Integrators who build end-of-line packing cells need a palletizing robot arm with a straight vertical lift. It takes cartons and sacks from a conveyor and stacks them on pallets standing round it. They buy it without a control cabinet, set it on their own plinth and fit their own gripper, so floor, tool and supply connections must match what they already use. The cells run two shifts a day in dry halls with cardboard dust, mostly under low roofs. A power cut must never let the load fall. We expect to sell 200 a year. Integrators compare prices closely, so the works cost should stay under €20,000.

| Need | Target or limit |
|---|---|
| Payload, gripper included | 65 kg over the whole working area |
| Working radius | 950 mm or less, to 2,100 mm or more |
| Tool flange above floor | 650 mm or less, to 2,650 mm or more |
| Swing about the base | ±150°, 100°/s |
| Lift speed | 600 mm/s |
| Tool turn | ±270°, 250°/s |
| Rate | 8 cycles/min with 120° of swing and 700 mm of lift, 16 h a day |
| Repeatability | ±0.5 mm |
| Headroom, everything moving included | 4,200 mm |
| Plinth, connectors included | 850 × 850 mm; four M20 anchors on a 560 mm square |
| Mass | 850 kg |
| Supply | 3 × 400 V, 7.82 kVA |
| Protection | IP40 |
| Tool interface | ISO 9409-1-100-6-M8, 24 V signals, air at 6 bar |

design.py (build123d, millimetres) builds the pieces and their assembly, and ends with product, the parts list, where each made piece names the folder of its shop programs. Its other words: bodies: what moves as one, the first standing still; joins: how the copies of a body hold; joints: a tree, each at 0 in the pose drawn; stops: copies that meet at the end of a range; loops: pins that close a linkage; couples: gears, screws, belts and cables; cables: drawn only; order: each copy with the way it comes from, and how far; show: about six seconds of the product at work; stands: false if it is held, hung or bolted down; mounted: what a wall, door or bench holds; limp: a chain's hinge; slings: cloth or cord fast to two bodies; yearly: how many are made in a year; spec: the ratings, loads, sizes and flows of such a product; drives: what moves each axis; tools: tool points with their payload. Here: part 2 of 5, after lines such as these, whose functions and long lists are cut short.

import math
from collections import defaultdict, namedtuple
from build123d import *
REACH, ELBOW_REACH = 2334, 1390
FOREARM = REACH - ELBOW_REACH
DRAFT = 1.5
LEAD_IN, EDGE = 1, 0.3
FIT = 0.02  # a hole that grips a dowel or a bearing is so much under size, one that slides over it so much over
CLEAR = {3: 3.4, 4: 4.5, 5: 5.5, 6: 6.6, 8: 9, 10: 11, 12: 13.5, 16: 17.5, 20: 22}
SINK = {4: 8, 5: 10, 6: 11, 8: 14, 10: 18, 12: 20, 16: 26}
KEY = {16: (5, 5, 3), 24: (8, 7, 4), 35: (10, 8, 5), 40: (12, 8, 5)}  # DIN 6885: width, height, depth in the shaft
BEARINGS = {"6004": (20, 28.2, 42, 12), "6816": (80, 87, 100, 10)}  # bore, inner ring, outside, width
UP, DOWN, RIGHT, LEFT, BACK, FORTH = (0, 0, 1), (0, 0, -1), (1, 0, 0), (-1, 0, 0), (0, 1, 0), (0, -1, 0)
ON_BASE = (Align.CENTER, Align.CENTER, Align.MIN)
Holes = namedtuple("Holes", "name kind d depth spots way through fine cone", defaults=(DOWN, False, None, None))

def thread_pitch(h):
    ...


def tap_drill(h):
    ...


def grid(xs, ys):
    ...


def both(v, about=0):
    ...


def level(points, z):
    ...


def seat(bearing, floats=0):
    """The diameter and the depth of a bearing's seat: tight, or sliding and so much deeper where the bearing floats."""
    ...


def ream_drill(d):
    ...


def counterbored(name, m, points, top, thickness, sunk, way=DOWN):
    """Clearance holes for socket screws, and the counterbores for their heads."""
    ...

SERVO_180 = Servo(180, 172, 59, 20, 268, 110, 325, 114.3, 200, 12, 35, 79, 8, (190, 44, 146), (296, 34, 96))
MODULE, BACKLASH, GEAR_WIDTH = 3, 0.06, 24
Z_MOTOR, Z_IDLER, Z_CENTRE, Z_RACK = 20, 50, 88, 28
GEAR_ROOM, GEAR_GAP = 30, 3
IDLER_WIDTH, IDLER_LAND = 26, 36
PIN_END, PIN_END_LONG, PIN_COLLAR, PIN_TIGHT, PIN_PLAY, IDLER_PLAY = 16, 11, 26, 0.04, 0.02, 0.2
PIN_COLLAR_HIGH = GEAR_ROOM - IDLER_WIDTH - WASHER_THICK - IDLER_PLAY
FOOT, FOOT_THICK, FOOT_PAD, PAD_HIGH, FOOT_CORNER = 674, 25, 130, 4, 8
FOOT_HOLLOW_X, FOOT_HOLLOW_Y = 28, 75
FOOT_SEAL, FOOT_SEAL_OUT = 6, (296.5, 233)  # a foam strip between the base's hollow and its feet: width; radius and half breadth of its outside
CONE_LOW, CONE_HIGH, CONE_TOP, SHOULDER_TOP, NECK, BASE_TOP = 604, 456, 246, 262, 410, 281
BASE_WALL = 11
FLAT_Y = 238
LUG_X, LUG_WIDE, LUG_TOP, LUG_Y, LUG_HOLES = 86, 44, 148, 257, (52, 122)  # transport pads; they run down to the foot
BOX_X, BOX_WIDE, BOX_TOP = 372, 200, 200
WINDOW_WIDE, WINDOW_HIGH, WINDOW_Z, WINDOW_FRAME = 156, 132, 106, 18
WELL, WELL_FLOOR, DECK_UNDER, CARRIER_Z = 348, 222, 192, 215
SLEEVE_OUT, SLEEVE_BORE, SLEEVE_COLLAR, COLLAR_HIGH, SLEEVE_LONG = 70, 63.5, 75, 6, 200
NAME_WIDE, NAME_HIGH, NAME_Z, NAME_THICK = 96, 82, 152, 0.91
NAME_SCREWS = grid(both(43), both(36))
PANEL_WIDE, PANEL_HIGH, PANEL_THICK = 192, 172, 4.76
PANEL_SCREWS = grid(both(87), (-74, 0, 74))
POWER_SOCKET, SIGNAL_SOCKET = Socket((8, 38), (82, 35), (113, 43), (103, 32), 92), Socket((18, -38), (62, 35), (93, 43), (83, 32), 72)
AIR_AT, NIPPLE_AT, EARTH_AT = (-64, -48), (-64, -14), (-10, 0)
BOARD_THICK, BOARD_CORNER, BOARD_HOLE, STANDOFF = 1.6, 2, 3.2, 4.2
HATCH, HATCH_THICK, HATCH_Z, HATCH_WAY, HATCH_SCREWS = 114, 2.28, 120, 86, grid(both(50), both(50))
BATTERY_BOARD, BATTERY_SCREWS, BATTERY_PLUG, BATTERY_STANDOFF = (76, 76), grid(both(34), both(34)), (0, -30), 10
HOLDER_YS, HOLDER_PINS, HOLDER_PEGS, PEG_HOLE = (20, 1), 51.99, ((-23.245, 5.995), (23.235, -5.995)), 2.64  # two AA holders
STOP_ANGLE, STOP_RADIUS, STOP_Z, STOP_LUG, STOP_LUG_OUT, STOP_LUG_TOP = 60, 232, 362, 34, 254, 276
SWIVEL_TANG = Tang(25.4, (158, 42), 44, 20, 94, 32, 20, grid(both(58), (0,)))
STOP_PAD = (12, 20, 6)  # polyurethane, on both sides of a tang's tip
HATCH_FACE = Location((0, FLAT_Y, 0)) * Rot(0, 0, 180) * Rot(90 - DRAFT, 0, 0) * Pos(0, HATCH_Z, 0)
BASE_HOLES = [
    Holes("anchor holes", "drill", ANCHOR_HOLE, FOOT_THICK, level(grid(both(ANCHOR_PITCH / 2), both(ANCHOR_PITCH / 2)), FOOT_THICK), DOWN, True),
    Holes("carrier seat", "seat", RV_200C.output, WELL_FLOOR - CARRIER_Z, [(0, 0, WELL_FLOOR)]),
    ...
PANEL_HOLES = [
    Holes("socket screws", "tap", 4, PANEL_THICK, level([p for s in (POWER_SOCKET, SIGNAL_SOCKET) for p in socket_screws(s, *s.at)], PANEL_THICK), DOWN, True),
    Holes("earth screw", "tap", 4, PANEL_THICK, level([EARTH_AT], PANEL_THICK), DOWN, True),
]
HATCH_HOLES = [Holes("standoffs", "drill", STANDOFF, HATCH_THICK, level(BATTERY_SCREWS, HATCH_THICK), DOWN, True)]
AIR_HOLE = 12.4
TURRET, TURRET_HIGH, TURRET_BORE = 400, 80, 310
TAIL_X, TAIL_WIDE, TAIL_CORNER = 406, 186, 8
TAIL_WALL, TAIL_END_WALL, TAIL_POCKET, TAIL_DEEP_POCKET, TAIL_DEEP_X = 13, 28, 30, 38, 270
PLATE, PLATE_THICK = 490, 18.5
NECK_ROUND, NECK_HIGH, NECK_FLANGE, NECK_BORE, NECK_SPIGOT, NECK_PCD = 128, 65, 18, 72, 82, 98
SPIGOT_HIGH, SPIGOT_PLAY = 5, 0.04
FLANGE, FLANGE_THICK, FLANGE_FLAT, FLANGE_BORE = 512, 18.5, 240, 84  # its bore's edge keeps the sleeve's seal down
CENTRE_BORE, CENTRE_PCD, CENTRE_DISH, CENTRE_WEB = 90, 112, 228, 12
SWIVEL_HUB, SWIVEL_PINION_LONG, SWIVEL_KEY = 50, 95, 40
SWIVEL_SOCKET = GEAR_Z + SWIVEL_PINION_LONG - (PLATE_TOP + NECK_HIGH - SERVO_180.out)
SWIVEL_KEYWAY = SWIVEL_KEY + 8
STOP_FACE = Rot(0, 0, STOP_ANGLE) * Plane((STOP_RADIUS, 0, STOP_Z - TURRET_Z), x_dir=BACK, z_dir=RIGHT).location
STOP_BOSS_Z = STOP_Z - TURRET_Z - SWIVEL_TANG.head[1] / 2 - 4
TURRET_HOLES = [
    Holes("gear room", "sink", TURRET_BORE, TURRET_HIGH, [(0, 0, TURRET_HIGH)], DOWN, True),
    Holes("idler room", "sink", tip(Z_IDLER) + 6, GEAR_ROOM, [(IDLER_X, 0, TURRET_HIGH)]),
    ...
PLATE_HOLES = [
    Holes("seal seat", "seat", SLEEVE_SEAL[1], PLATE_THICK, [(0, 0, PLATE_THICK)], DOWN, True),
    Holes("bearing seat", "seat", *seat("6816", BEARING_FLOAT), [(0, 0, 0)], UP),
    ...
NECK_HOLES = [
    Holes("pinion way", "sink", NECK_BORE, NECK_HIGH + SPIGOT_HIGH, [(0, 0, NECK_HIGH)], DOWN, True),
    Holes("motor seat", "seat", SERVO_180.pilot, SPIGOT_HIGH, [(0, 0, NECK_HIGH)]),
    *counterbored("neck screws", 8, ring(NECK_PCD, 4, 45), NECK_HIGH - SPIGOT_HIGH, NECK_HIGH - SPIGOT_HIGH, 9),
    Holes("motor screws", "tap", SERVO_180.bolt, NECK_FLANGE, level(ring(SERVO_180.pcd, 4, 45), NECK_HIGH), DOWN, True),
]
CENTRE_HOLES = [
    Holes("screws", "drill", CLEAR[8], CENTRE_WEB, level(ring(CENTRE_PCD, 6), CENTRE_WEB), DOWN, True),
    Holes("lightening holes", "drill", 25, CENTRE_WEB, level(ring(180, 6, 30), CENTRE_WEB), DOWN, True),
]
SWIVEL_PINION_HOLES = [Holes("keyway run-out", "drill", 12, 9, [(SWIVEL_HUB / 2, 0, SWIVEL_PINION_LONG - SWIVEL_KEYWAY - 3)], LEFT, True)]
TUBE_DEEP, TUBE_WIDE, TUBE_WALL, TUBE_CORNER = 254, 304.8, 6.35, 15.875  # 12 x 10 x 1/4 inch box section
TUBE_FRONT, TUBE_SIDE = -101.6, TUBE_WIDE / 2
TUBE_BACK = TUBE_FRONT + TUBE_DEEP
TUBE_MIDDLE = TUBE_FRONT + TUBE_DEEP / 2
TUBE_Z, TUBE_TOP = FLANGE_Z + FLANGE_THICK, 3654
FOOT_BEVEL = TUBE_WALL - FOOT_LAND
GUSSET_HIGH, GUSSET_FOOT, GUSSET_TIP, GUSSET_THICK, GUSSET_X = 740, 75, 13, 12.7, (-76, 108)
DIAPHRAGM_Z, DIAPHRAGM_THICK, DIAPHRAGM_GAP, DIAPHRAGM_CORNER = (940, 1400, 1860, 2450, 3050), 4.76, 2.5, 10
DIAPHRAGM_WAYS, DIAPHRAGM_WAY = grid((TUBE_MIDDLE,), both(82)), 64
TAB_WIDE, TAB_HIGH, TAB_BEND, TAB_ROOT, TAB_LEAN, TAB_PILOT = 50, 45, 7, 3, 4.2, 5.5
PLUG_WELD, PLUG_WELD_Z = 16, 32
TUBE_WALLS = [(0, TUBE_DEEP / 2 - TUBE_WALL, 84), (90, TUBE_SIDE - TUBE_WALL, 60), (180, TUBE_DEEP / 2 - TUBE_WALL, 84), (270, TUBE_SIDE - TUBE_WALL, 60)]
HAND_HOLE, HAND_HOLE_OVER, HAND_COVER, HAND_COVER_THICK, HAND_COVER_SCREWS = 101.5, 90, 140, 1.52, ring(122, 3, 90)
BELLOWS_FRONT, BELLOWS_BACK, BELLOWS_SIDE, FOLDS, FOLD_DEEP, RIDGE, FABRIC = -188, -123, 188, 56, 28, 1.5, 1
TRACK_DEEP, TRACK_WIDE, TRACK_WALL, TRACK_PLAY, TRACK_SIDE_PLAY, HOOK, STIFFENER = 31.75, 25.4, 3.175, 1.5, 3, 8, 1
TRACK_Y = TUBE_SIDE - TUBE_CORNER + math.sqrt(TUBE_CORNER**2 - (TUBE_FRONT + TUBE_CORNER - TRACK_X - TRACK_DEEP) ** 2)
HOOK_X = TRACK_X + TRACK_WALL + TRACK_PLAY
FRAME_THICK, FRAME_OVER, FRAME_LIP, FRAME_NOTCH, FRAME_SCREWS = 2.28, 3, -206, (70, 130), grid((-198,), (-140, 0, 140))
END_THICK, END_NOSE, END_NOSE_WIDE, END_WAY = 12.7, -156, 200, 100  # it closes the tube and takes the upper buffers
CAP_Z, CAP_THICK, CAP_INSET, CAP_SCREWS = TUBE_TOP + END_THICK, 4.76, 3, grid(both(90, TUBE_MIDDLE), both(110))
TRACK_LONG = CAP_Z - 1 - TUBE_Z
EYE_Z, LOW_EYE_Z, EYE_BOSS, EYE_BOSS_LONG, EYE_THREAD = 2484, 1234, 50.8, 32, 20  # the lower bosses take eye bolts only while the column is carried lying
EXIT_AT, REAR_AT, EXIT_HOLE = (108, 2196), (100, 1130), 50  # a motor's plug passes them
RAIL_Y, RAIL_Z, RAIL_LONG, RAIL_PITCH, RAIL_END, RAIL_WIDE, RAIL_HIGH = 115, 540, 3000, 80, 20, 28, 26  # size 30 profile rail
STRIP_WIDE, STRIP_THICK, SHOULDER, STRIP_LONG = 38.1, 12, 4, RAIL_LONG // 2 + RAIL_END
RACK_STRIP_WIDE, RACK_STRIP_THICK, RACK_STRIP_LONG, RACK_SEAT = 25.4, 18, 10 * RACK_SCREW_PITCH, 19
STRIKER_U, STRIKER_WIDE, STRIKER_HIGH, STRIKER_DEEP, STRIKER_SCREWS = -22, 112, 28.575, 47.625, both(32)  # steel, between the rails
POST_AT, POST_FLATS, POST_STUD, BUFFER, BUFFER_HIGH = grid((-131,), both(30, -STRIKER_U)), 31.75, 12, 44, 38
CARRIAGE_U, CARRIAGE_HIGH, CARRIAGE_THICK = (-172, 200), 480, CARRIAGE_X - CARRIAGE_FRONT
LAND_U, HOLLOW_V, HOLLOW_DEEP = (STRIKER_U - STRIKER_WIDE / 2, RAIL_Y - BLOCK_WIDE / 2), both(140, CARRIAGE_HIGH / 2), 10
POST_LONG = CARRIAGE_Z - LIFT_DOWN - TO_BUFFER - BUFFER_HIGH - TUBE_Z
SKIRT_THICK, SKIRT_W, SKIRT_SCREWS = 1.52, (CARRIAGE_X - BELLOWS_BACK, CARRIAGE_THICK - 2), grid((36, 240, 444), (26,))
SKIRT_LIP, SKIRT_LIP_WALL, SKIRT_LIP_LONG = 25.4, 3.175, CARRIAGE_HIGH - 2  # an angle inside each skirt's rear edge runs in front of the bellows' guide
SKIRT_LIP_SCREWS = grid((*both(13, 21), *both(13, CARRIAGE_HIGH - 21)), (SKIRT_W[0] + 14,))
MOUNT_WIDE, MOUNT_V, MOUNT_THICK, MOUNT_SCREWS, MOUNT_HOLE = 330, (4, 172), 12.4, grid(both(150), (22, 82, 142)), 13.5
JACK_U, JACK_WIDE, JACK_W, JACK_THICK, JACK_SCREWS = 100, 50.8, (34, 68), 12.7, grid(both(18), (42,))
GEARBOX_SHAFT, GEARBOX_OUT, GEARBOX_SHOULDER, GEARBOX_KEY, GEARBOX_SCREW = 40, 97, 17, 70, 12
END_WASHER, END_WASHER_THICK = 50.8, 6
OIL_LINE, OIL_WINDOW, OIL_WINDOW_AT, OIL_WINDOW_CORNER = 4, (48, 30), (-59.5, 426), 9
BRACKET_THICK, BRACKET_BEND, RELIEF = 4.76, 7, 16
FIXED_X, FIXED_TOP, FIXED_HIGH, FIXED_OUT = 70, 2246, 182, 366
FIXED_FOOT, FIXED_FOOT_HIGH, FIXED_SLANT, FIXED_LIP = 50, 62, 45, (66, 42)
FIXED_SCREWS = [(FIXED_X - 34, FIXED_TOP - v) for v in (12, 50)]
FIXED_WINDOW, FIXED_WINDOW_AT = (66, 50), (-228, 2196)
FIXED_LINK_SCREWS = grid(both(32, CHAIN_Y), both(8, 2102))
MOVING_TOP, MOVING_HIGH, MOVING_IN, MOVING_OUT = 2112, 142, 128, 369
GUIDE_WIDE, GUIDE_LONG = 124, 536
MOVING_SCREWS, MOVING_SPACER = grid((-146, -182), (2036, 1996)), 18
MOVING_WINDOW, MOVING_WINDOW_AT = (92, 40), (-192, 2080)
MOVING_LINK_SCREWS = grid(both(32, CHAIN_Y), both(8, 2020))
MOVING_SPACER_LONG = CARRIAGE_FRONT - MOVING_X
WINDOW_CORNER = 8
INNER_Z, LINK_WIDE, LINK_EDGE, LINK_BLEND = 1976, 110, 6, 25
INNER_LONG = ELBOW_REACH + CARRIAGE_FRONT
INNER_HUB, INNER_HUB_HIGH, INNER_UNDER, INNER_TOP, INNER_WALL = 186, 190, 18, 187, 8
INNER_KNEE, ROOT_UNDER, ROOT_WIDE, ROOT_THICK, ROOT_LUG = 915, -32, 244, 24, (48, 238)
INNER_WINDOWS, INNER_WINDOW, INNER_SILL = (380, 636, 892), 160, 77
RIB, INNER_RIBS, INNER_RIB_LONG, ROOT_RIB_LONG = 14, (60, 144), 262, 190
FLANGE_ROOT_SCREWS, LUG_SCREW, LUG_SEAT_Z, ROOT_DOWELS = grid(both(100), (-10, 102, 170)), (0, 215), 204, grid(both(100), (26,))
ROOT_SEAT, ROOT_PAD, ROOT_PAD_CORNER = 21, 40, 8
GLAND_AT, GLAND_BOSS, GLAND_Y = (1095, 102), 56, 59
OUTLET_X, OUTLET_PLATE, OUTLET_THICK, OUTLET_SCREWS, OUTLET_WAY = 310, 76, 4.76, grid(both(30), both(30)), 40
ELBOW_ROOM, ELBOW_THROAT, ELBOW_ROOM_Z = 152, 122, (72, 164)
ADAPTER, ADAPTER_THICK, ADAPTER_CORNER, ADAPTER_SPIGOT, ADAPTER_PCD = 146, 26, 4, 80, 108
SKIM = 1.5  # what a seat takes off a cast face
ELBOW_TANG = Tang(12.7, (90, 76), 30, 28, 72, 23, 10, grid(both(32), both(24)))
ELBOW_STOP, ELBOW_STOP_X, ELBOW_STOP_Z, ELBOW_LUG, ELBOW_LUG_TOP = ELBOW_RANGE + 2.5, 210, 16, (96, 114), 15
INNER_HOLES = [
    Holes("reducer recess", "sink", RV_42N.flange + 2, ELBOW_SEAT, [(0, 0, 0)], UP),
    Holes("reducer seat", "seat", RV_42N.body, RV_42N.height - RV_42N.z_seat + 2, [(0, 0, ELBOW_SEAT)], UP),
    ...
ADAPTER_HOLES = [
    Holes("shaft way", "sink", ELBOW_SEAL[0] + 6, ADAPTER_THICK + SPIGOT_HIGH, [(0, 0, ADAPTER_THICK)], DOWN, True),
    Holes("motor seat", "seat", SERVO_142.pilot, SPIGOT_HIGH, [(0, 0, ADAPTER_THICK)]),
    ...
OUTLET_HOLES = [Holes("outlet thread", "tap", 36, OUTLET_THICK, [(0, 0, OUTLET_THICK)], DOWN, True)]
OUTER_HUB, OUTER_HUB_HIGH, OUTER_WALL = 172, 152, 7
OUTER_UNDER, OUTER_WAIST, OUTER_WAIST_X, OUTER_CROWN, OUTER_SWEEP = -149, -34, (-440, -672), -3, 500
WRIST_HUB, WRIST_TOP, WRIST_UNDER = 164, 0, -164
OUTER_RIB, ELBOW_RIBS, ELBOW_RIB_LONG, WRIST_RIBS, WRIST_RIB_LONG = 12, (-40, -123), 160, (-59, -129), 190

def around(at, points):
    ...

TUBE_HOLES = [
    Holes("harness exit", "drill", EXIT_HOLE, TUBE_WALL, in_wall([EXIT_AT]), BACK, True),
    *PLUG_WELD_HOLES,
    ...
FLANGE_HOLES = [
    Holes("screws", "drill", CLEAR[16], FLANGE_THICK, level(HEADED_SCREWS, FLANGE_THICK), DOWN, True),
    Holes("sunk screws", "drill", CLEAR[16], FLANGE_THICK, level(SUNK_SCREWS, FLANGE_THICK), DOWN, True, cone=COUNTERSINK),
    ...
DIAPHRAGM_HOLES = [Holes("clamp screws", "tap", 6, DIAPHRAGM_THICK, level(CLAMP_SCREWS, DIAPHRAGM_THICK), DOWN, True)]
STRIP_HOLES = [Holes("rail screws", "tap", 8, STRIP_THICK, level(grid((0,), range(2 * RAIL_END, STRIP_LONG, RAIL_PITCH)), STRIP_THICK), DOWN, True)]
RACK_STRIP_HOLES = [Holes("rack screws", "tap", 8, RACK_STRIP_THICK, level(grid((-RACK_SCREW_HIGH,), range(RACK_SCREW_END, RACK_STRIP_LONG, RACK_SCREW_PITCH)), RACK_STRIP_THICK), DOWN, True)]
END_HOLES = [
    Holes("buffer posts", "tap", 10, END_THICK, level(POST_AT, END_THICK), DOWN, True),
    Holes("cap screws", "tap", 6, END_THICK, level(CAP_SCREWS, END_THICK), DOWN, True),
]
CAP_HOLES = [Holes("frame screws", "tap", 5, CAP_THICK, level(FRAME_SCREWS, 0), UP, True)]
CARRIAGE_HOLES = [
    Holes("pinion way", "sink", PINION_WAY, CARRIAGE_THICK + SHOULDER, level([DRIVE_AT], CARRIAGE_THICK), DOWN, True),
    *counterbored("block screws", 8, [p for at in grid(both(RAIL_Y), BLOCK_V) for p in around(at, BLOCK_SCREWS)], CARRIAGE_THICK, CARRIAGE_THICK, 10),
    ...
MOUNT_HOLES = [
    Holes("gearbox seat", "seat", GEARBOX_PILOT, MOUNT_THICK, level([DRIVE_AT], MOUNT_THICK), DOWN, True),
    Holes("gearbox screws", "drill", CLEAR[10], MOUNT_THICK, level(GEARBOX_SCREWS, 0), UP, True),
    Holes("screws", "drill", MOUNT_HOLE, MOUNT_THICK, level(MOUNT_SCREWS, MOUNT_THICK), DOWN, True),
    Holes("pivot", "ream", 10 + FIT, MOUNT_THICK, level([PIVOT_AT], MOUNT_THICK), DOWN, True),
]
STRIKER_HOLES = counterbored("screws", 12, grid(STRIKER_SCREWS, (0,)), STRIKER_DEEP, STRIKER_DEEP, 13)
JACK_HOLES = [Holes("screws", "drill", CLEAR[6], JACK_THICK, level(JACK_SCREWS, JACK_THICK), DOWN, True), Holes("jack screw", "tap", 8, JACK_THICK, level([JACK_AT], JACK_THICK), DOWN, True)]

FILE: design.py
# ================================================================ features that many pieces share
def cut_holes(families):
    """Cuts families of holes into the part that is being built. A blind thread's drill goes three pitches deeper."""
    for h in families:
        with Locations(*[Plane(p, z_dir=h.way).location for p in h.spots]):
            Cylinder(h.d / 2, h.depth, align=ON_BASE, mode=Mode.SUBTRACT)
            if h.kind == "tap" and not h.through:
                Cylinder(tap_drill(h) / 2, h.depth + 3 * thread_pitch(h), align=ON_BASE, mode=Mode.SUBTRACT)
            if h.kind == "ream" and not h.through:
                Cylinder(ream_drill(h.d) / 2, h.depth + 1.5, align=ON_BASE, mode=Mode.SUBTRACT)
            if h.kind == "drill" and not h.through:
                with Locations((0, 0, h.depth)):
                    Cone(h.d / 2, 0, 0.3 * h.d, align=ON_BASE, mode=Mode.SUBTRACT)
            if h.kind == "seat":
                Cone(h.d / 2 + LEAD_IN, h.d / 2, LEAD_IN, align=ON_BASE, mode=Mode.SUBTRACT)
            if h.cone:
                Cone(h.cone / 2, h.d / 2, (h.cone - h.d) / 2, align=ON_BASE, mode=Mode.SUBTRACT)


def outline(corners, plane=Plane.XY):
    """A sketch from corners (x, y) or (x, y, radius)."""
    with BuildSketch(plane) as sketch:
        Polygon(*[c[:2] for c in corners], align=None)
        for x, y, radius in [c for c in corners if len(c) > 2]:
            fillet(sketch.vertices().sort_by_distance((x, y, 0))[0], radius)
    return sketch.sketch


def turned(profile):
    """The half section of a round piece, from corners (diameter, z) or (diameter, z, radius)."""
    return outline([(c[0] / 2, *c[1:]) for c in profile], Plane.XZ)


def bush(outside, bore, long):
    return [(bore, EDGE), (bore + 2 * EDGE, 0), (outside - 2 * EDGE, 0), (outside, EDGE), (outside, long - EDGE), (outside - 2 * EDGE, long), (bore + 2 * EDGE, long), (bore, long - EDGE)]


def disc(d, z0, z1, x=0, y=0, mode=Mode.ADD):
    with Locations((x, y, z0)):
        Cylinder(d / 2, z1 - z0, align=ON_BASE, mode=mode)


def block(xs, ys, zs, mode=Mode.ADD):
    with Locations((min(xs), min(ys), min(zs))):
        Box(abs(xs[1] - xs[0]), abs(ys[1] - ys[0]), abs(zs[1] - zs[0]), align=Align.MIN, mode=mode)


def spigot(d):
    """A locating spigot under z = 0, with its play and its lead-in."""
    d -= SPIGOT_PLAY
    revolve(turned([(0, 0), (0, -SPIGOT_HIGH), (d - 2 * LEAD_IN, -SPIGOT_HIGH), (d, LEAD_IN - SPIGOT_HIGH), (d, 0)]), Axis.Z)


def gear(teeth):
    """The outline of a spur gear, 20 degrees, with a tooth on +X."""
    pitch = MODULE * teeth / 2
    base, top, root = pitch * math.cos(math.radians(20)), pitch + MODULE, pitch - 1.25 * MODULE

    def half(r):
        roll = math.acos(min(base / r, 1))
        return (math.pi * MODULE / 2 - BACKLASH) / (2 * pitch) + math.tan(math.radians(20)) - math.radians(20) - math.tan(roll) + roll

    def at(r, a):
        return (r * math.cos(a), r * math.sin(a))

    low = max(base, root)
    flank = [low + (top - low) * f for f in (0, 0.15, 0.4, 0.7, 1)]
    step = 2 * math.pi / teeth
    with BuildLine() as tooth:
        for side in (-1, 1):
            Spline(*[at(r, side * half(r)) for r in flank])
            if low > root:
                Line(at(root, side * half(low)), at(low, side * half(low)))
        ThreePointArc(at(top, -half(top)), at(top, 0), at(top, half(top)))
        ThreePointArc(at(root, half(low)), at(root, step / 2), at(root, step - half(low)))
    return Face(Wire([edge.rotate(Axis.Z, 360 * k / teeth) for k in range(teeth) for edge in tooth.edges()]))


def keyway_top(shaft):
    """From the axis to the floor of a hub's keyway."""
    return shaft / 2 + KEY[shaft][1] - KEY[shaft][2] + 0.3


def hub_keyway(shaft, z0, z1):
    block((0, keyway_top(shaft)), both(KEY[shaft][0] / 2), (z0, z1), Mode.SUBTRACT)


def key_outline(shaft, long, z, tight=FIT):
    """The floor of a round-ended key's seat, on the shaft's +X side."""
    with BuildSketch(Plane.YZ.offset(shaft / 2 - KEY[shaft][2])) as sketch:
        with Locations((0, z)):
            SlotOverall(long, KEY[shaft][0] - tight, rotation=90)
    return sketch.sketch


def bent(corners, thick, radius, plane=Plane.XY):
    """The section of a sheet that is bent square: corners of its outside, going round counter-clockwise."""
    ways = [(Vector(b) - Vector(a)).normalized() for a, b in zip(corners, corners[1:])]
    inward = [Vector(-w.Y, w.X) * thick for w in ways]
    shifts = [inward[0], *(a + b for a, b in zip(inward, inward[1:])), inward[-1]]
    inner = [(x + s.X, y + s.Y) for (x, y), s in zip(corners, shifts)]

    def rounded(points, r):
        return [points[0], *[(*p, r) for p in points[1:-1]], points[-1]]

    return outline(rounded(corners, radius + thick) + rounded(inner, radius)[::-1], plane)


def plain_plate(size, thick, corner, holes):
    """A flat plate with round holes, given as (diameter, points)."""
    with BuildPart() as plate:
        with BuildSketch():
            RectangleRounded(*size, corner)
            for d, points in holes:
                with Locations(*points):
                    Circle(d / 2, mode=Mode.SUBTRACT)
        extrude(amount=thick)
    return plate.part


def round_cover(d, thick, points):
    with BuildPart() as cover:
        disc(d, 0, thick)
        cut_holes([Holes("screws", "drill", CLEAR[4], thick, level(points, 0), UP, True)])
    return cover.part


def tang_holes(t):
    return Holes("screws", "drill", CLEAR[t.bolt], t.thick, level(t.screws, t.thick), DOWN, True)


def tang(t):
    """A stop's tang: a head for its screws, and toward -Y the tongue that bends."""
    u, v = t.head[0] / 2, t.head[1] / 2
    half = [(u, v, 4), (u, -v, 4), (t.neck / 2, -v, 6), (t.tip / 2, t.straight - v - t.long), (t.tip / 2, -v - t.long)]
    with BuildPart() as stop:
        extrude(outline(half + [(-x, *rest) for x, *rest in half[::-1]]), amount=t.thick, dir=UP)
        cut_holes([tang_holes(t)])
    return stop.part


# ================================================================ base and swivel
def foot_outline():
    half, end = FOOT / 2, FOOT / 2 - FOOT_PAD
    with BuildSketch(Plane.XY.offset(PAD_HIGH)) as sketch:
        RectangleRounded(FOOT, FOOT, FOOT_CORNER)
        for hollow, turn in ((FOOT_HOLLOW_X, 0), (FOOT_HOLLOW_Y, 90)):
            radius = (end**2 + hollow**2) / (2 * hollow)
            with PolarLocations(half - hollow + radius, 2, turn):
                Circle(radius, mode=Mode.SUBTRACT)
    return sketch.sketch


def flats(y):
    """What lies between the base's two flat sides."""
    lean = BASE_TOP * math.tan(math.radians(DRAFT))
    return outline([(-y, 0), (y, 0), (y - lean, BASE_TOP), (lean - y, BASE_TOP)], Plane.YZ)


def base_body():
    """The base as its pattern gives it: solid, with the well for the reducer."""
    with BuildPart() as body:
        lean = (BASE_TOP - WELL_FLOOR) * math.tan(math.radians(2))
        revolve(turned([(0, PAD_HIGH), (CONE_LOW + 18, PAD_HIGH), (CONE_LOW + 17, FOOT_THICK), (CONE_LOW, FOOT_THICK, 10), (CONE_HIGH, CONE_TOP, 16), (NECK + 2, SHOULDER_TOP, 8),
                        (NECK, BASE_TOP), (WELL + 2 * lean, BASE_TOP), (WELL, WELL_FLOOR, 4), (0, WELL_FLOOR)]), Axis.Z)
        extrude(flats(FLAT_Y), amount=FOOT, both=True, mode=Mode.INTERSECT)
        extrude(foot_outline(), amount=FOOT_THICK - PAD_HIGH, taper=DRAFT)
        with BuildSketch(Plane.XY.offset(PAD_HIGH)):
            with GridLocations(FOOT - FOOT_PAD, FOOT - FOOT_PAD, 2, 2):
                RectangleRounded(FOOT_PAD - 2, FOOT_PAD - 2, FOOT_CORNER)
        extrude(amount=-PAD_HIGH, taper=3)
        add(drafted_boss((LUG_WIDE + 3, 50), [(x, y) for x, y in grid(both(LUG_X), both(LUG_Y - 25))], LUG_TOP, 8))
        add(drafted_boss((190, BOX_WIDE + 6), [(BOX_X - 89, 0)], BOX_TOP, 5))
        with BuildSketch(Plane.XY.offset(STOP_LUG_TOP)):
            with PolarLocations(STOP_LUG_OUT, 1, STOP_ANGLE + 180):
                RectangleRounded(STOP_LUG_OUT - NECK / 2 + 10, STOP_LUG, 3, align=(Align.MAX, Align.CENTER))
        extrude(amount=-STOP_LUG_TOP / 2, taper=-DRAFT)
    return body.part


def drafted_boss(size, spots, top, edge):
    with BuildPart() as boss:
        with BuildSketch(Plane.XY.offset(PAD_HIGH)):
            with Locations(*spots):
                Rectangle(*size)
        extrude(amount=top - PAD_HIGH, taper=1)
        fillet(boss.edges().filter_by(lambda e: e.center().Z > PAD_HIGH + 1), edge)
    return boss.part


def base_room():
    """The base's core: the hollow under the deck, the connector box and its window, and the way to the cells."""
    slope = (CONE_LOW - CONE_HIGH) / (CONE_TOP - FOOT_THICK)
    low = CONE_LOW - 2 * BASE_WALL * math.hypot(1, slope / 2)
    crown, rim = CONE_TOP - 2, WELL + 2 * BASE_WALL + 6
    with BuildPart() as room:
        revolve(turned([(0, 0), (low, 0), (low, FOOT_THICK, 20), (low - slope * (crown - FOOT_THICK), crown, 12), (rim + 3, crown, 12), (rim, DECK_UNDER, 10), (0, DECK_UNDER)]), Axis.Z)
        extrude(flats(FLAT_Y - BASE_WALL), amount=FOOT, both=True, mode=Mode.INTERSECT)
        with BuildSketch(Plane.YZ.offset(BOX_X + 10)):
            with Locations((0, WINDOW_Z)):
                RectangleRounded(WINDOW_WIDE, WINDOW_HIGH, 12)
        extrude(amount=-40)
        with BuildSketch(Plane.YZ.offset(BOX_X - WINDOW_FRAME)):
            with Locations((0, (BOX_TOP + PAD_HIGH) / 2)):
                RectangleRounded(BOX_WIDE - 2 * BASE_WALL, BOX_TOP - PAD_HIGH - 2 * BASE_WALL - 4, 12)
        extrude(amount=-170)
        with BuildSketch(Plane(HATCH_FACE).offset(10)):
            RectangleRounded(HATCH_WAY, HATCH_WAY, 8)
        extrude(amount=-40)
    return room.part


def make_base():
    with BuildPart() as base:
        add(base_body())
        add(base_room(), mode=Mode.SUBTRACT)
        split(bisect_by=Plane.YZ.offset(BOX_X), keep=Keep.BOTTOM)
        cut_holes(BASE_HOLES)
    return base.part


def make_name_plate():
    return plain_plate((NAME_WIDE, NAME_HIGH), NAME_THICK, 4, [(CLEAR[3], NAME_SCREWS)])


def make_foot_seal():
    """As fitted, squeezed to the height of the feet."""
    radius, side = FOOT_SEAL_OUT
    with BuildPart() as seal:
        for inset, mode in ((0, Mode.ADD), (FOOT_SEAL, Mode.SUBTRACT)):
            with BuildSketch():
                Circle(radius - inset)
                Rectangle(FOOT, 2 * (side - inset), mode=Mode.INTERSECT)
            extrude(amount=PAD_HIGH, mode=mode)
    return seal.part


def make_connector_panel():
    with BuildPart() as panel:
        add(plain_plate((PANEL_WIDE, PANEL_HIGH), PANEL_THICK, 5, [(CLEAR[5], PANEL_SCREWS), (AIR_HOLE, [AIR_AT, NIPPLE_AT])]))
        with BuildSketch():
            for s in (POWER_SOCKET, SIGNAL_SOCKET):
                with Locations(s.at):
                    RectangleRounded(*s.cut, 2)
        extrude(amount=PANEL_THICK, mode=Mode.SUBTRACT)
        cut_holes(PANEL_HOLES)
    return panel.part


def make_battery_hatch():
    with BuildPart() as hatch:
        add(plain_plate((HATCH, HATCH), HATCH_THICK, 7, [(CLEAR[4], HATCH_SCREWS)]))
        cut_holes(HATCH_HOLES)
    return hatch.part


def make_battery_board():
    return plain_plate(BATTERY_BOARD, BOARD_THICK, BOARD_CORNER, [(BOARD_HOLE, BATTERY_SCREWS), (PEG_HOLE, [p for y in HOLDER_YS for p in around((0, y), HOLDER_PEGS)])])


def make_swivel_stop():
    return tang(SWIVEL_TANG)


SLEEVE_OUTSIDE = [(SLEEVE_COLLAR - 1.1, 0), (SLEEVE_COLLAR - 0.1, 0.5), (SLEEVE_COLLAR - 0.1, COLLAR_HIGH), (SLEEVE_OUT, COLLAR_HIGH), (SLEEVE_OUT, SLEEVE_LONG - 3), (SLEEVE_OUT - 2, SLEEVE_LONG)]


def make_cable_sleeve():
    with BuildPart() as sleeve:
        revolve(turned([(SLEEVE_BORE, 0), *SLEEVE_OUTSIDE, (SLEEVE_BORE, SLEEVE_LONG)]), Axis.Z)
    return sleeve.part


def keyhole(d):
    """A circle with the tail that carries the motor: the outline of turret and turret plate."""
    with BuildSketch() as sketch:
        Circle(d / 2)
        with Locations((TAIL_X / 2, 0)):
            RectangleRounded(TAIL_X, TAIL_WIDE, TAIL_CORNER)
        fillet(sketch.vertices().filter_by_position(Axis.X, d / 4, d / 2), 12)
    return sketch.sketch


def tail_pocket(start, deep, stock, inset=0):
    """A cast pocket under the turret's tail, from the ring or from x = start."""
    with BuildPart() as pocket:
        with BuildSketch() as mouth:
            with Locations((start, 0)):
                Rectangle(TAIL_X - TAIL_END_WALL - inset - start, TAIL_WIDE - 2 * (TAIL_WALL + inset), align=(Align.MIN, Align.CENTER))
            Circle(TURRET / 2 - 4, mode=Mode.SUBTRACT)
            fillet(mouth.vertices(), 12)
        floor = extrude(amount=deep, taper=3).faces().sort_by(Axis.Z)[-1]
        fillet(floor.edges(), 4)
        if stock:
            extrude(mouth.sketch, amount=stock, dir=DOWN, taper=-3)
    return pocket.part


def turret_body(stock=0):
    """The turret's casting; stock: what stands on its two faces. The boss for the stop has its stock in any case."""
    with BuildPart() as body:
        extrude(Pos(0, 0, TURRET_HIGH + stock) * keyhole(TURRET), amount=-TURRET_HIGH - 2 * stock, taper=1)
        with BuildSketch(Plane.XY.offset(TURRET_HIGH + stock)):
            with PolarLocations(STOP_RADIUS + 4, 1, STOP_ANGLE):
                RectangleRounded(STOP_RADIUS - TURRET / 2 + 30, SWIVEL_TANG.head[0] + 8, 3, align=(Align.MAX, Align.CENTER))
        extrude(amount=STOP_BOSS_Z - TURRET_HIGH - stock, taper=1)
        add(tail_pocket(0, TAIL_POCKET, stock), mode=Mode.SUBTRACT)
        add(tail_pocket(TAIL_DEEP_X, TAIL_DEEP_POCKET, stock, 8), mode=Mode.SUBTRACT)
    return body.part


def make_turret():
    with BuildPart() as turret:
        add(turret_body())
        with Locations(STOP_FACE):
            Box(TURRET / 2, TURRET_HIGH, 10, align=ON_BASE, mode=Mode.SUBTRACT)
        cut_holes(TURRET_HOLES)
    return turret.part


def make_turret_plate():
    with BuildPart() as plate:
        extrude(keyhole(PLATE), amount=PLATE_THICK)
        cut_holes(PLATE_HOLES)
    return plate.part


NECK_CORNER = 10


def make_motor_neck():
    with BuildPart() as neck:
        with BuildSketch(Plane.XY.offset(NECK_HIGH)):
            RectangleRounded(SERVO_180.frame, SERVO_180.frame, NECK_CORNER)
        extrude(amount=-NECK_FLANGE)
        disc(NECK_ROUND, 0, NECK_HIGH)
        spigot(NECK_SPIGOT)
        cut_holes(NECK_HOLES)
    return neck.part


CENTRE_INSIDE = [(CENTRE_DISH, GEAR_WIDTH), (CENTRE_DISH, CENTRE_WEB), (CENTRE_BORE, CENTRE_WEB), (CENTRE_BORE, LEAD_IN), (CENTRE_BORE + 2 * LEAD_IN, 0)]

def make_centre_gear():
    with BuildPart() as wheel:
        extrude(gear(Z_CENTRE), amount=GEAR_WIDTH, dir=UP)
        revolve(turned([(0, GEAR_WIDTH), *CENTRE_INSIDE, (0, 0)]), Axis.Z, mode=Mode.SUBTRACT)
        cut_holes(CENTRE_HOLES)
    return wheel.part


def make_swivel_pinion():
    with BuildPart() as pinion:
        extrude(gear(Z_MOTOR), amount=GEAR_WIDTH, dir=UP)
        revolve(turned([(0, GEAR_WIDTH), (SWIVEL_HUB, GEAR_WIDTH), (SWIVEL_HUB, SWIVEL_PINION_LONG - 1), (SWIVEL_HUB - 2, SWIVEL_PINION_LONG), (0, SWIVEL_PINION_LONG)]), Axis.Z)
        cut_holes([Holes("motor shaft", "seat", SERVO_180.shaft, SWIVEL_SOCKET, [(0, 0, SWIVEL_PINION_LONG)]), *counterbored("screw", 8, [(0, 0)], 0, SWIVEL_PINION_LONG, 9, UP), *SWIVEL_PINION_HOLES])
        hub_keyway(SERVO_180.shaft, SWIVEL_PINION_LONG - SWIVEL_KEYWAY, SWIVEL_PINION_LONG)
    return pinion.part


def make_idler():
    outside, wide = seat("6004")
    with BuildPart() as idler:
        extrude(gear(Z_IDLER), amount=IDLER_WIDTH, dir=UP)
        disc(IDLER_LAND, 0, IDLER_WIDTH, mode=Mode.SUBTRACT)
        cut_holes([Holes("bearing seat", "seat", outside, wide, [(0, 0, IDLER_WIDTH)]), Holes("bearing seat", "seat", outside, wide, [(0, 0, 0)], UP)])
    return idler.part


PIN_FOOT, PIN_JOURNAL, PIN_HEAD = PIN_END + PIN_TIGHT, BEARINGS["6004"][0] - PIN_PLAY / 2, PIN_END - PIN_PLAY  # the inner rings stand still, and slide on
PIN_STEP, PIN_TOP = GEAR_ROOM - IDLER_PLAY, GEAR_ROOM + PIN_END_LONG


def pin_profiles(stock=0):
    """The idler pin from each of its ends to its collar; stock: what stands on a side before grinding."""
    foot, journal, head = (d + 2 * stock for d in (PIN_FOOT, PIN_JOURNAL, PIN_HEAD))
    return ([(PIN_FOOT - 2, -PIN_END_LONG), (foot, 1 + stock - PIN_END_LONG), (foot, 0), (PIN_COLLAR, 0)],
            [(PIN_HEAD - 2, PIN_TOP), (head, PIN_TOP - 1 - stock), (head, PIN_STEP), (PIN_JOURNAL - 1, PIN_STEP), (journal, PIN_STEP - 0.5 - stock), (journal, PIN_COLLAR_HIGH), (PIN_COLLAR, PIN_COLLAR_HIGH)])


def make_idler_pin():
    foot, head = pin_profiles()
    with BuildPart() as pin:
        revolve(turned([(0, -PIN_END_LONG), *foot, *head[::-1], (0, PIN_TOP)]), Axis.Z)
    return pin.part


# ================================================================ column
def flange_outline():
    with BuildSketch() as sketch:
        Circle(FLANGE / 2)
        split(bisect_by=Plane.YZ.offset(FLANGE_FLAT), keep=Keep.BOTTOM)
        Circle(FLANGE_BORE / 2, mode=Mode.SUBTRACT)
    return sketch.sketch


def make_column_flange():
    with BuildPart() as flange:
        extrude(flange_outline(), amount=FLANGE_THICK)
        cut_holes(FLANGE_HOLES)
    return flange.part


def make_column_tube():
    with BuildPart() as tube:
        with BuildSketch():
            with Locations((TUBE_MIDDLE, 0)):
                RectangleRounded(TUBE_DEEP, TUBE_WIDE, TUBE_CORNER)
                RectangleRounded(TUBE_DEEP - 2 * TUBE_WALL, TUBE_WIDE - 2 * TUBE_WALL, TUBE_CORNER - TUBE_WALL, mode=Mode.SUBTRACT)
        extrude(amount=TUBE_TOP - TUBE_Z)
        chamfer(tube.faces().sort_by(Axis.Z)[0].outer_wire().edges(), FOOT_BEVEL)
        cut_holes(TUBE_HOLES)
    return tube.part


GUSSET_OUTLINE = [(10, 0), (GUSSET_FOOT, 0), (GUSSET_TIP, GUSSET_HIGH), (0, GUSSET_HIGH), (0, 10)]  # the corner clears the tube's weld


def make_gusset():
    with BuildPart() as gusset:
        extrude(outline(GUSSET_OUTLINE), amount=GUSSET_THICK, dir=UP)
    return gusset.part


def tab_start(inside):
    """Where a tab's bend begins, from the tube's middle."""
    return inside - DIAPHRAGM_GAP - DIAPHRAGM_THICK - TAB_BEND


def diaphragm_floor():
    with BuildSketch() as sketch:
        with Locations((TUBE_MIDDLE, 0)):
            RectangleRounded(*[2 * (tab_start(inside) - TAB_ROOT) for _, inside, _ in TUBE_WALLS[:2]], DIAPHRAGM_CORNER)
        Circle(EXIT_HOLE / 2, mode=Mode.SUBTRACT)
        with Locations(*DIAPHRAGM_WAYS):
            Circle(DIAPHRAGM_WAY / 2, mode=Mode.SUBTRACT)
    return sketch.sketch


def diaphragm_tab(lean):
    """From the start of its bend toward +X and up, leaning out by so many degrees."""
    outside, middle = TAB_BEND + DIAPHRAGM_THICK, TAB_BEND + DIAPHRAGM_THICK / 2
    straight = TAB_HIGH - outside + middle * math.radians(lean)
    leg = Pos(0, 0, outside) * Rot(0, lean, 0) * Pos(middle, 0)
    with BuildPart() as tab:
        block((-TAB_ROOT, 0), both(TAB_WIDE / 2), (0, DIAPHRAGM_THICK))
        with BuildSketch(Plane.YZ):
            Rectangle(TAB_WIDE, DIAPHRAGM_THICK, align=(Align.CENTER, Align.MIN))
        revolve(axis=Axis((0, 0, outside), FORTH), revolution_arc=90 - lean)
        with Locations(leg):
            Box(DIAPHRAGM_THICK, TAB_WIDE, straight, align=ON_BASE)
        with Locations(leg * Pos(0, 0, straight - TAB_HIGH + PLUG_WELD_Z) * Rot(0, 90, 0)):
            Cylinder(TAB_PILOT / 2, DIAPHRAGM_THICK, mode=Mode.SUBTRACT)
    return tab.part


def make_diaphragm(lean=TAB_LEAN):
    """As it sits, with its tabs drawn out to the walls. It is made with them square."""
    tab = diaphragm_tab(lean)
    with BuildPart() as diaphragm:
        extrude(diaphragm_floor(), amount=DIAPHRAGM_THICK)
        add([Pos(TUBE_MIDDLE, 0) * Rot(0, 0, turn) * Pos(tab_start(inside), v) * tab for turn, inside, apart in TUBE_WALLS for v in both(apart)])
        cut_holes(DIAPHRAGM_HOLES)
    return diaphragm.part


def make_plug_weld():
    """The weld metal in a plug hole, from its tab to the wall's outside on z = 0, where it is ground flush. What runs into the tab is left off."""
    outside = TAB_BEND + DIAPHRAGM_THICK
    tab_face = Pos(0, outside - PLUG_WELD_Z, -TUBE_WALL - DIAPHRAGM_GAP - outside) * Rot(TAB_LEAN, 0, 0) * Pos(0, 0, outside)
    with BuildPart() as plug:
        disc(PLUG_WELD, -TUBE_WALL - DIAPHRAGM_GAP, 0)
        split(bisect_by=Plane(tab_face), keep=Keep.TOP)
    return plug.part


def make_bellows_guide():
    """Its heel lies on the Z axis: one leg runs back to the tube's corner, the other stands out into the bellows' notches."""
    with BuildPart() as guide:
        block((0, TRACK_DEEP), (0, TRACK_WALL), (0, TRACK_LONG))
        block((0, TRACK_WALL), (0, TRACK_WIDE), (0, TRACK_LONG))
    return guide.part


def make_hand_hole_cover():
    return round_cover(HAND_COVER, HAND_COVER_THICK, HAND_COVER_SCREWS)


def strip(sides, edge, long, thick, holes):
    """A seat with a datum shoulder, which rises from x = edge on."""
    with BuildPart() as part:
        block(sides, (0, long), (0, thick))
        block((edge, sides[1]), (0, long), (thick, thick + SHOULDER))
        cut_holes(holes)
    return part.part


def make_rail_strip():
    return strip(both(STRIP_WIDE / 2), RAIL_WIDE / 2, STRIP_LONG, STRIP_THICK, STRIP_HOLES)


def make_rack_strip():
    return strip((-RACK_SEAT, RACK_STRIP_WIDE - RACK_SEAT), 0, RACK_STRIP_LONG, RACK_STRIP_THICK, RACK_STRIP_HOLES)


def mirrored(half):
    """The corners of an outline, from those on its +Y side."""
    return [(x, -y, *rest) for x, y, *rest in half] + half[::-1]


def end_outline():
    with BuildSketch() as sketch:
        add(outline(mirrored([(END_NOSE, END_NOSE_WIDE / 2, 8), (TUBE_FRONT, END_NOSE_WIDE / 2, 8), (TUBE_FRONT, TUBE_SIDE, TUBE_CORNER), (TUBE_BACK, TUBE_SIDE, TUBE_CORNER)])))
        Circle(END_WAY / 2, mode=Mode.SUBTRACT)
    return sketch.sketch


def make_end_plate():
    with BuildPart() as plate:
        extrude(end_outline(), amount=END_THICK, dir=UP)
        cut_holes(END_HOLES)
    return plate.part


EYE_HOLES = [Holes("eye bolt", "tap", EYE_THREAD, EYE_BOSS_LONG, [(0, 0, EYE_BOSS_LONG)], DOWN, True)]


def make_eye_boss():
    with BuildPart() as boss:
        Box(EYE_BOSS, EYE_BOSS, EYE_BOSS_LONG, align=ON_BASE)
        cut_holes(EYE_HOLES)
    return boss.part


POST_RELIEF, POST_TAP = (7.8, 3.15), 16


def make_buffer_post():
    with BuildPart() as post:
        with BuildSketch():
            RegularPolygon(POST_FLATS / 2, 6, major_radius=False)
        extrude(amount=POST_LONG)
        revolve(turned([(0, 0), (0, -POST_STUD), (8, -POST_STUD), (10, 1 - POST_STUD), (10, -POST_RELIEF[1]), (POST_RELIEF[0], -POST_RELIEF[1]), (POST_RELIEF[0], 0)]), Axis.Z)
        cut_holes([Holes("buffer stud", "tap", 8, POST_TAP, [(0, 0, POST_LONG)])])
    return post.part


FRAME_SIDE, FRAME_RIM = BELLOWS_SIDE + FRAME_OVER, BELLOWS_FRONT - FRAME_OVER


def make_bellows_frame():
    """The end of a bellows is glued to it. A notch in its lip clears the jack block."""
    near, far = FRAME_NOTCH
    half = [(FRAME_LIP, near, 2), (FRAME_RIM, near, 2), (FRAME_RIM, far, 2), (FRAME_LIP, far, 2), (FRAME_LIP, FRAME_SIDE, 8), (BELLOWS_BACK, FRAME_SIDE, 2),
            (BELLOWS_BACK, BELLOWS_SIDE - FOLD_DEEP, 2), (BELLOWS_FRONT + FOLD_DEEP, BELLOWS_SIDE - FOLD_DEEP, 2)]
    with BuildPart() as frame:
        extrude(outline(mirrored(half)), amount=FRAME_THICK, dir=UP)
        cut_holes([Holes("screws", "drill", CLEAR[5], FRAME_THICK, level(FRAME_SCREWS, 0), UP, True)])
    return frame.part


def make_top_cap():
    ear, step, side = HOOK_X + HOOK, (TUBE_FRONT + TUBE_CORNER, TRACK_Y + TRACK_WALL + 1), TUBE_SIDE - CAP_INSET
    half = [(FRAME_LIP, FRAME_SIDE, 8), (ear, FRAME_SIDE, 3), (ear, step[1], 3), (*step, 3), (step[0], side, 3), (TUBE_BACK - CAP_INSET, side, 13)]
    with BuildPart() as cap:
        extrude(outline(mirrored(half)), amount=CAP_THICK, dir=UP)
        cut_holes([Holes("screws", "drill", CLEAR[6], CAP_THICK, level(CAP_SCREWS, CAP_THICK), DOWN, True), *CAP_HOLES])
    return cap.part


# The fixed bracket stands in the robot's own directions, from the foot of its back on the column's side.
FIXED_WIDE = FIXED_OUT - TUBE_SIDE
FIXED_KNEE = FIXED_HIGH - FIXED_FOOT_HIGH


def make_fixed_bracket():
    with BuildPart() as bracket:
        extrude(bent([(-FIXED_LIP[0], -FIXED_WIDE), (0, -FIXED_WIDE), (0, 0), (-FIXED_FOOT, 0)], BRACKET_THICK, BRACKET_BEND), amount=FIXED_HIGH, dir=UP)
        extrude(outline([(1, 0), (1, FIXED_KNEE), (-RELIEF, FIXED_KNEE), (-FIXED_SLANT, 0)], Plane.YZ), amount=FIXED_FOOT + 1, both=True, mode=Mode.SUBTRACT)
        extrude(outline([(-FIXED_LIP[1], 0), (-FIXED_LIP[0], FIXED_HIGH / 2), (-FIXED_LIP[0], 0)], Plane.XZ.offset(FIXED_WIDE)), amount=BRACKET_THICK, both=True, mode=Mode.SUBTRACT)
        foot = FIXED_TOP - FIXED_HIGH
        with BuildSketch(Plane.YZ):
            with Locations((FIXED_WINDOW_AT[0] + TUBE_SIDE, FIXED_WINDOW_AT[1] - foot)):
                RectangleRounded(*FIXED_WINDOW, WINDOW_CORNER)
            with Locations(*[(y + TUBE_SIDE, z - foot) for y, z in FIXED_LINK_SCREWS]):
                Circle(CLEAR[6] / 2)
        extrude(amount=-BRACKET_THICK, mode=Mode.SUBTRACT)
        cut_holes([Holes("screws", "drill", CLEAR[6], BRACKET_THICK, [(x - FIXED_X, 0, z - foot) for x, z in FIXED_SCREWS], FORTH, True)])
    return bracket.part


# ================================================================ carriage and lift
def carriage_outline():
    with BuildSketch() as sketch:
        with Locations((sum(CARRIAGE_U) / 2, CARRIAGE_HIGH / 2)):
            RectangleRounded(CARRIAGE_U[1] - CARRIAGE_U[0], CARRIAGE_HIGH, 2)
    return sketch.sketch


def oil_window():
    with BuildSketch() as sketch:
        with Locations(OIL_WINDOW_AT):
            RectangleRounded(*OIL_WINDOW, OIL_WINDOW_CORNER)
    return sketch.sketch


def make_carriage_plate():
    with BuildPart() as plate:
        extrude(carriage_outline(), amount=CARRIAGE_THICK, dir=UP)
        block(LAND_U, (STRIKER_HIGH, CARRIAGE_HIGH - STRIKER_HIGH), (-SHOULDER, 0))
        block(CARRIAGE_U, HOLLOW_V, (-SHOULDER, HOLLOW_DEEP), Mode.SUBTRACT)
        extrude(oil_window(), amount=CARRIAGE_THICK, both=True, mode=Mode.SUBTRACT)
        cut_holes(CARRIAGE_HOLES)
    return plate.part


def make_striker():
    with BuildPart() as striker:
        Box(STRIKER_WIDE, STRIKER_HIGH, STRIKER_DEEP, align=ON_BASE)
        cut_holes(STRIKER_HOLES)
    return striker.part


def make_skirt():
    """It closes the carriage's side between the two bellows: x is v, y is w."""
    with BuildPart() as skirt:
        with BuildSketch():
            with Locations((CARRIAGE_HIGH / 2, sum(SKIRT_W) / 2)):
                RectangleRounded(CARRIAGE_HIGH - 2, SKIRT_W[1] - SKIRT_W[0], 3)
        extrude(amount=SKIRT_THICK)
        cut_holes([Holes("screws", "drill", CLEAR[5], SKIRT_THICK, level(SKIRT_SCREWS + SKIRT_LIP_SCREWS, 0), UP, True)])
    return skirt.part


SKIRT_LIP_HOLES = Holes("screws", "tap", 5, SKIRT_LIP_WALL, [(v - CARRIAGE_HIGH / 2, w - SKIRT_W[0], 0) for v, w in SKIRT_LIP_SCREWS], UP, True)


def make_skirt_lip():
    """Its heel lies on the X axis, and its skirt under z = 0."""
    with BuildPart() as lip:
        block(both(SKIRT_LIP_LONG / 2), (0, SKIRT_LIP), (0, SKIRT_LIP_WALL))
        block(both(SKIRT_LIP_LONG / 2), (0, SKIRT_LIP_WALL), (0, SKIRT_LIP))
        cut_holes([SKIRT_LIP_HOLES])
    return lip.part


def mount_outline():
    with BuildSketch() as sketch:
        with Locations((0, sum(MOUNT_V) / 2)):
            RectangleRounded(MOUNT_WIDE, MOUNT_V[1] - MOUNT_V[0], 6)
    return sketch.sketch


def make_gearbox_plate():
    with BuildPart() as plate:
        extrude(mount_outline(), amount=MOUNT_THICK, dir=UP)
        cut_holes(MOUNT_HOLES)
    return plate.part


def make_jack_block():
    """It hangs under the carriage: y is w, z points down."""
    with BuildPart() as jack:
        block(both(JACK_WIDE / 2), JACK_W, (0, JACK_THICK))
        cut_holes(JACK_HOLES)
    return jack.part


def make_end_washer():
    with BuildPart() as washer:
        disc(END_WASHER, 0, END_WASHER_THICK)
        chamfer(washer.edges().filter_by(GeomType.CIRCLE), EDGE)
        disc(CLEAR[GEARBOX_SCREW], 0, END_WASHER_THICK, mode=Mode.SUBTRACT)
    return washer.part


# The moving bracket stands in the robot's own directions, from the top of its outer corner.
MOVING_WIDE = MOVING_OUT - MOVING_IN


def make_moving_bracket():
    with BuildPart() as bracket:
        extrude(bent([(0, MOVING_WIDE), (0, 0), (GUIDE_WIDE, 0)], BRACKET_THICK, BRACKET_BEND), amount=MOVING_HIGH, dir=DOWN)
        block((RELIEF, GUIDE_WIDE), (0, BRACKET_THICK), (-GUIDE_LONG, -MOVING_HIGH))
        with BuildSketch(Plane.YZ):
            with Locations((MOVING_WINDOW_AT[0] + MOVING_OUT, MOVING_WINDOW_AT[1] - MOVING_TOP)):
                RectangleRounded(*MOVING_WINDOW, WINDOW_CORNER)
            for m, points in ((8, MOVING_SCREWS), (6, MOVING_LINK_SCREWS)):
                with Locations(*[(y + MOVING_OUT, z - MOVING_TOP) for y, z in points]):
                    Circle(CLEAR[m] / 2)
        extrude(amount=BRACKET_THICK, mode=Mode.SUBTRACT)
    return bracket.part


def make_bracket_spacer():
    with BuildPart() as spacer:
        revolve(turned(bush(MOVING_SPACER, CLEAR[8], MOVING_SPACER_LONG)), Axis.Z)
    return spacer.part


# ================================================================ links: both part on y = 0, and have their draft from there
def drafted(corners, half):
    """A side view, drawn out to both sides with draft."""
    with BuildPart() as solid:
        extrude(outline(corners, Plane.XZ), amount=half, both=True, taper=1)
    return solid.part


def beam(side_view, hubs, x0, x1):
    """A link's box between x0 and x1, blended into its hubs (x, diameter), with its long edges rounded."""
    with BuildPart() as box:
        with BuildSketch(Plane.XY.offset(-300)) as plan:
            with Locations(((x0 + x1) / 2, 0)):
                Rectangle(x1 - x0, LINK_WIDE)
            for x, d in hubs:
                with Locations((x, 0)):
                    Circle(d / 2 - 1)
            fillet([v for v in plan.vertices() if abs(v.Y) > 1 and any(abs(v.X - x) < d / 2 for x, d in hubs)], LINK_BLEND)
        extrude(amount=600)
        add(drafted(side_view, 100), mode=Mode.INTERSECT)
        fillet([e for e in box.edges() if abs(e.center().Y) > LINK_WIDE / 2 - 1 and abs(e.tangent_at(0.5).Z) < 0.5 and (e.position_at(0) - e.position_at(1)).length > 0
                and abs(e.position_at(0).X - e.position_at(1).X) > 1], LINK_EDGE)
    return box.part


def ribs(x_wide, wide, x_end, heights, thick):
    """Pairs of flat ribs that run from a width at x_wide out to nothing on the box's side at x_end."""
    with BuildPart() as pairs:
        for z in heights:
            add(drafted([(x, z + dz) for x, dz in ((x_wide, -thick / 2), (x_end, -thick / 2), (x_end, thick / 2), (x_wide, thick / 2))], wide / 2))
        plan = [(x_wide, wide / 2), (x_end, LINK_WIDE / 2 - 1), (x_end, 1 - LINK_WIDE / 2), (x_wide, -wide / 2)]
        extrude(outline(plan), amount=300, both=True, mode=Mode.INTERSECT)
    return pairs.part


def arches(centres_x, wide, sill):
    """The half-round windows in a link's sides."""
    with BuildSketch(Plane.XZ) as sketch:
        with Locations(*[(x, sill) for x in centres_x]):
            Circle(wide / 2)
        with Locations((0, sill)):
            Rectangle(4 * REACH, wide, align=(Align.CENTER, Align.MAX), mode=Mode.SUBTRACT)
        fillet(sketch.vertices().filter_by_position(Axis.Y, sill - 1, sill + 1), 3)
    return sketch.sketch


def box_room(side_view, wall):
    with BuildPart() as room:
        extrude(outline(side_view, Plane.XZ), amount=LINK_WIDE / 2 - wall, both=True)
        fillet([e for e in room.edges() if abs(e.position_at(0).X - e.position_at(1).X) > 1], 4)
    return room.part


def inner_link_body():
    """The inner link's outside, with stock on its root and on the stop's pad."""
    x_root, x_end = INNER_LONG - ROOT_THICK, INNER_LONG + 5
    with BuildPart() as body:
        add(beam([(-100, INNER_UNDER), (INNER_KNEE, INNER_UNDER, 200), (INNER_LONG - 10, ROOT_UNDER + 5), (INNER_LONG - 10, INNER_TOP), (-100, INNER_TOP)], [(0, INNER_HUB)], 0, INNER_LONG))
        disc(INNER_HUB, 0, INNER_HUB_HIGH)
        add(drafted([(x_root, ROOT_UNDER, 4), (x_end, ROOT_UNDER), (x_end, INNER_HUB_HIGH + 3), (x_root, INNER_HUB_HIGH + 3, 4)], ROOT_WIDE / 2))
        add(drafted([(x_root + 0.5, INNER_TOP), (x_end - 0.5, INNER_TOP), (x_end - 0.5, ROOT_LUG[1]), (x_root + 0.5, ROOT_LUG[1], 4)], ROOT_LUG[0] / 2))
        (x0, x1), z0, z1 = both(ELBOW_TANG.head[1] / 2, ELBOW_STOP_X), ELBOW_STOP_Z - 3, INNER_UNDER + 5
        add(drafted([(x0, z0), (x1, z0), (x1, z1), (x0, z1)], LINK_WIDE / 2 - LINK_EDGE))
        add(ribs(18, INNER_HUB - 6, INNER_RIB_LONG, INNER_RIBS, RIB))
        add(ribs(x_root + 6, ROOT_WIDE - 4, x_root - ROOT_RIB_LONG, INNER_RIBS, RIB))
        with Locations(Plane((GLAND_AT[0], 1 - LINK_WIDE / 2, GLAND_AT[1]), z_dir=FORTH).location):
            Cone(GLAND_BOSS / 2 + 1, GLAND_BOSS / 2, GLAND_Y - LINK_WIDE / 2 + 1, align=ON_BASE)
    return body.part


def inner_link_rooms(reach=LINK_WIDE):
    """Its two cores: the box with its windows, and the hub."""
    under, top = INNER_UNDER + INNER_WALL + 1, INNER_TOP - INNER_WALL - 1
    with BuildPart() as box:
        add(box_room([(INNER_HUB / 2, under), (INNER_KNEE, under, 200), (INNER_LONG - 10, ROOT_UNDER + 14, 200), (INNER_LONG + 60, ROOT_UNDER + 14), (INNER_LONG + 60, top), (INNER_HUB / 2, top)], INNER_WALL))
        extrude(arches(INNER_WINDOWS, INNER_WINDOW, INNER_SILL), amount=reach, both=True)
    low, high = ELBOW_ROOM_Z
    with BuildPart() as hub:
        revolve(turned([(0, -40), (ELBOW_THROAT, -40), (ELBOW_THROAT, low - 8), (ELBOW_ROOM, low, 6), (ELBOW_ROOM, high, 8), (ADAPTER_SPIGOT - 8, high), (ADAPTER_SPIGOT - 8, INNER_HUB_HIGH + 40), (0, INNER_HUB_HIGH + 40)]), Axis.Z)
    return box.part, hub.part


def root_pad(y, z):
    """The floor of the cut that gives a screw of the root its flat seat."""
    floor = math.copysign(abs(y) - SINK[12] / 2 - 1, y)
    with BuildSketch(Plane.XZ.offset(-floor)) as sketch:
        with Locations((INNER_LONG - ROOT_SEAT - ROOT_PAD_CORNER, z)):
            SlotOverall(ROOT_PAD, 2 * ROOT_PAD_CORNER, rotation=90)
    return sketch.sketch


def make_inner_link():
    with BuildPart() as link:
        add(inner_link_body())
        for room in inner_link_rooms():
            add(room, mode=Mode.SUBTRACT)
        split(bisect_by=Plane.YZ.offset(INNER_LONG), keep=Keep.BOTTOM)
        block(both(OUTLET_PLATE / 2 + 2, OUTLET_X), both(LINK_WIDE), (0, INNER_UNDER + SKIM), Mode.SUBTRACT)
        block(both(ELBOW_TANG.head[1] / 2 + 2, ELBOW_STOP_X), both(LINK_WIDE), (0, ELBOW_STOP_Z), Mode.SUBTRACT)
        for y, z in FLANGE_ROOT_SCREWS:
            extrude(root_pad(y, z), amount=ROOT_WIDE / 2, dir=BACK if y > 0 else FORTH, mode=Mode.SUBTRACT)
        block((0, INNER_LONG - ROOT_SEAT), both(ROOT_LUG[0]), (LUG_SEAT_Z, ROOT_LUG[1]), Mode.SUBTRACT)
        cut_holes(INNER_HOLES)
    return link.part


def make_elbow_stop():
    return tang(ELBOW_TANG)


def make_elbow_adapter():
    with BuildPart() as adapter:
        with BuildSketch():
            RectangleRounded(ADAPTER, ADAPTER, ADAPTER_CORNER)
        extrude(amount=ADAPTER_THICK)
        spigot(ADAPTER_SPIGOT)
        cut_holes(ADAPTER_HOLES)
    return adapter.part


def make_outlet_plate():
    with BuildPart() as plate:
        add(plain_plate((OUTLET_PLATE, OUTLET_PLATE), OUTLET_THICK, 5, [(CLEAR[4], OUTLET_SCREWS)]))
        cut_holes(OUTLET_HOLES)
    return plate.part


def outer_side_view(x_elbow, x_wrist, wall=0):
    """The outer link's side: a flat belly, and a back that dips between the hubs."""
    crown, waist = OUTER_CROWN - wall, OUTER_WAIST - wall
    return [(x_wrist, OUTER_UNDER + wall), (x_elbow, OUTER_UNDER + wall), (x_elbow, crown), (-OUTER_HUB / 2 - 12, crown, 100), (OUTER_WAIST_X[0], waist, OUTER_SWEEP), (OUTER_WAIST_X[1], waist, OUTER_SWEEP / 5),
            (WRIST_HUB / 2 + 8 - FOREARM, crown - 2, 60), (x_wrist, crown - 2)]


def elbow_lug():
    """Its two flanks lie flat on the pads of the elbow's stop."""
    turn, low = math.radians(180 - ELBOW_STOP), OUTER_CROWN - OUTER_WALL
    near, far = ELBOW_LUG
    flank = [(-x, (x * math.sin(turn) - ELBOW_TANG.tip / 2 - STOP_PAD[2]) / math.cos(turn)) for x in ELBOW_LUG]
    with BuildPart() as lug:
        add(drafted([(-far, low), (-near, low), (-near, ELBOW_LUG_TOP, 2), (-far, ELBOW_LUG_TOP, 2)], LINK_WIDE / 2))
        extrude(outline(mirrored(flank)), amount=2 * ELBOW_LUG_TOP, both=True, mode=Mode.INTERSECT)
    return lug.part


def outer_link_body():
    with BuildPart() as body:
        add(beam(outer_side_view(100, -FOREARM - 100), [(0, OUTER_HUB), (-FOREARM, WRIST_HUB)], -FOREARM, 0))
        disc(OUTER_HUB, -OUTER_HUB_HIGH, 0)
        disc(WRIST_HUB, WRIST_UNDER, WRIST_TOP, -FOREARM)
        add(elbow_lug())
        add(ribs(-24, OUTER_HUB - 10, -ELBOW_RIB_LONG, ELBOW_RIBS, OUTER_RIB))
        add(ribs(20 - FOREARM, WRIST_HUB - 8, WRIST_RIB_LONG - FOREARM, WRIST_RIBS, OUTER_RIB))
    return body.part
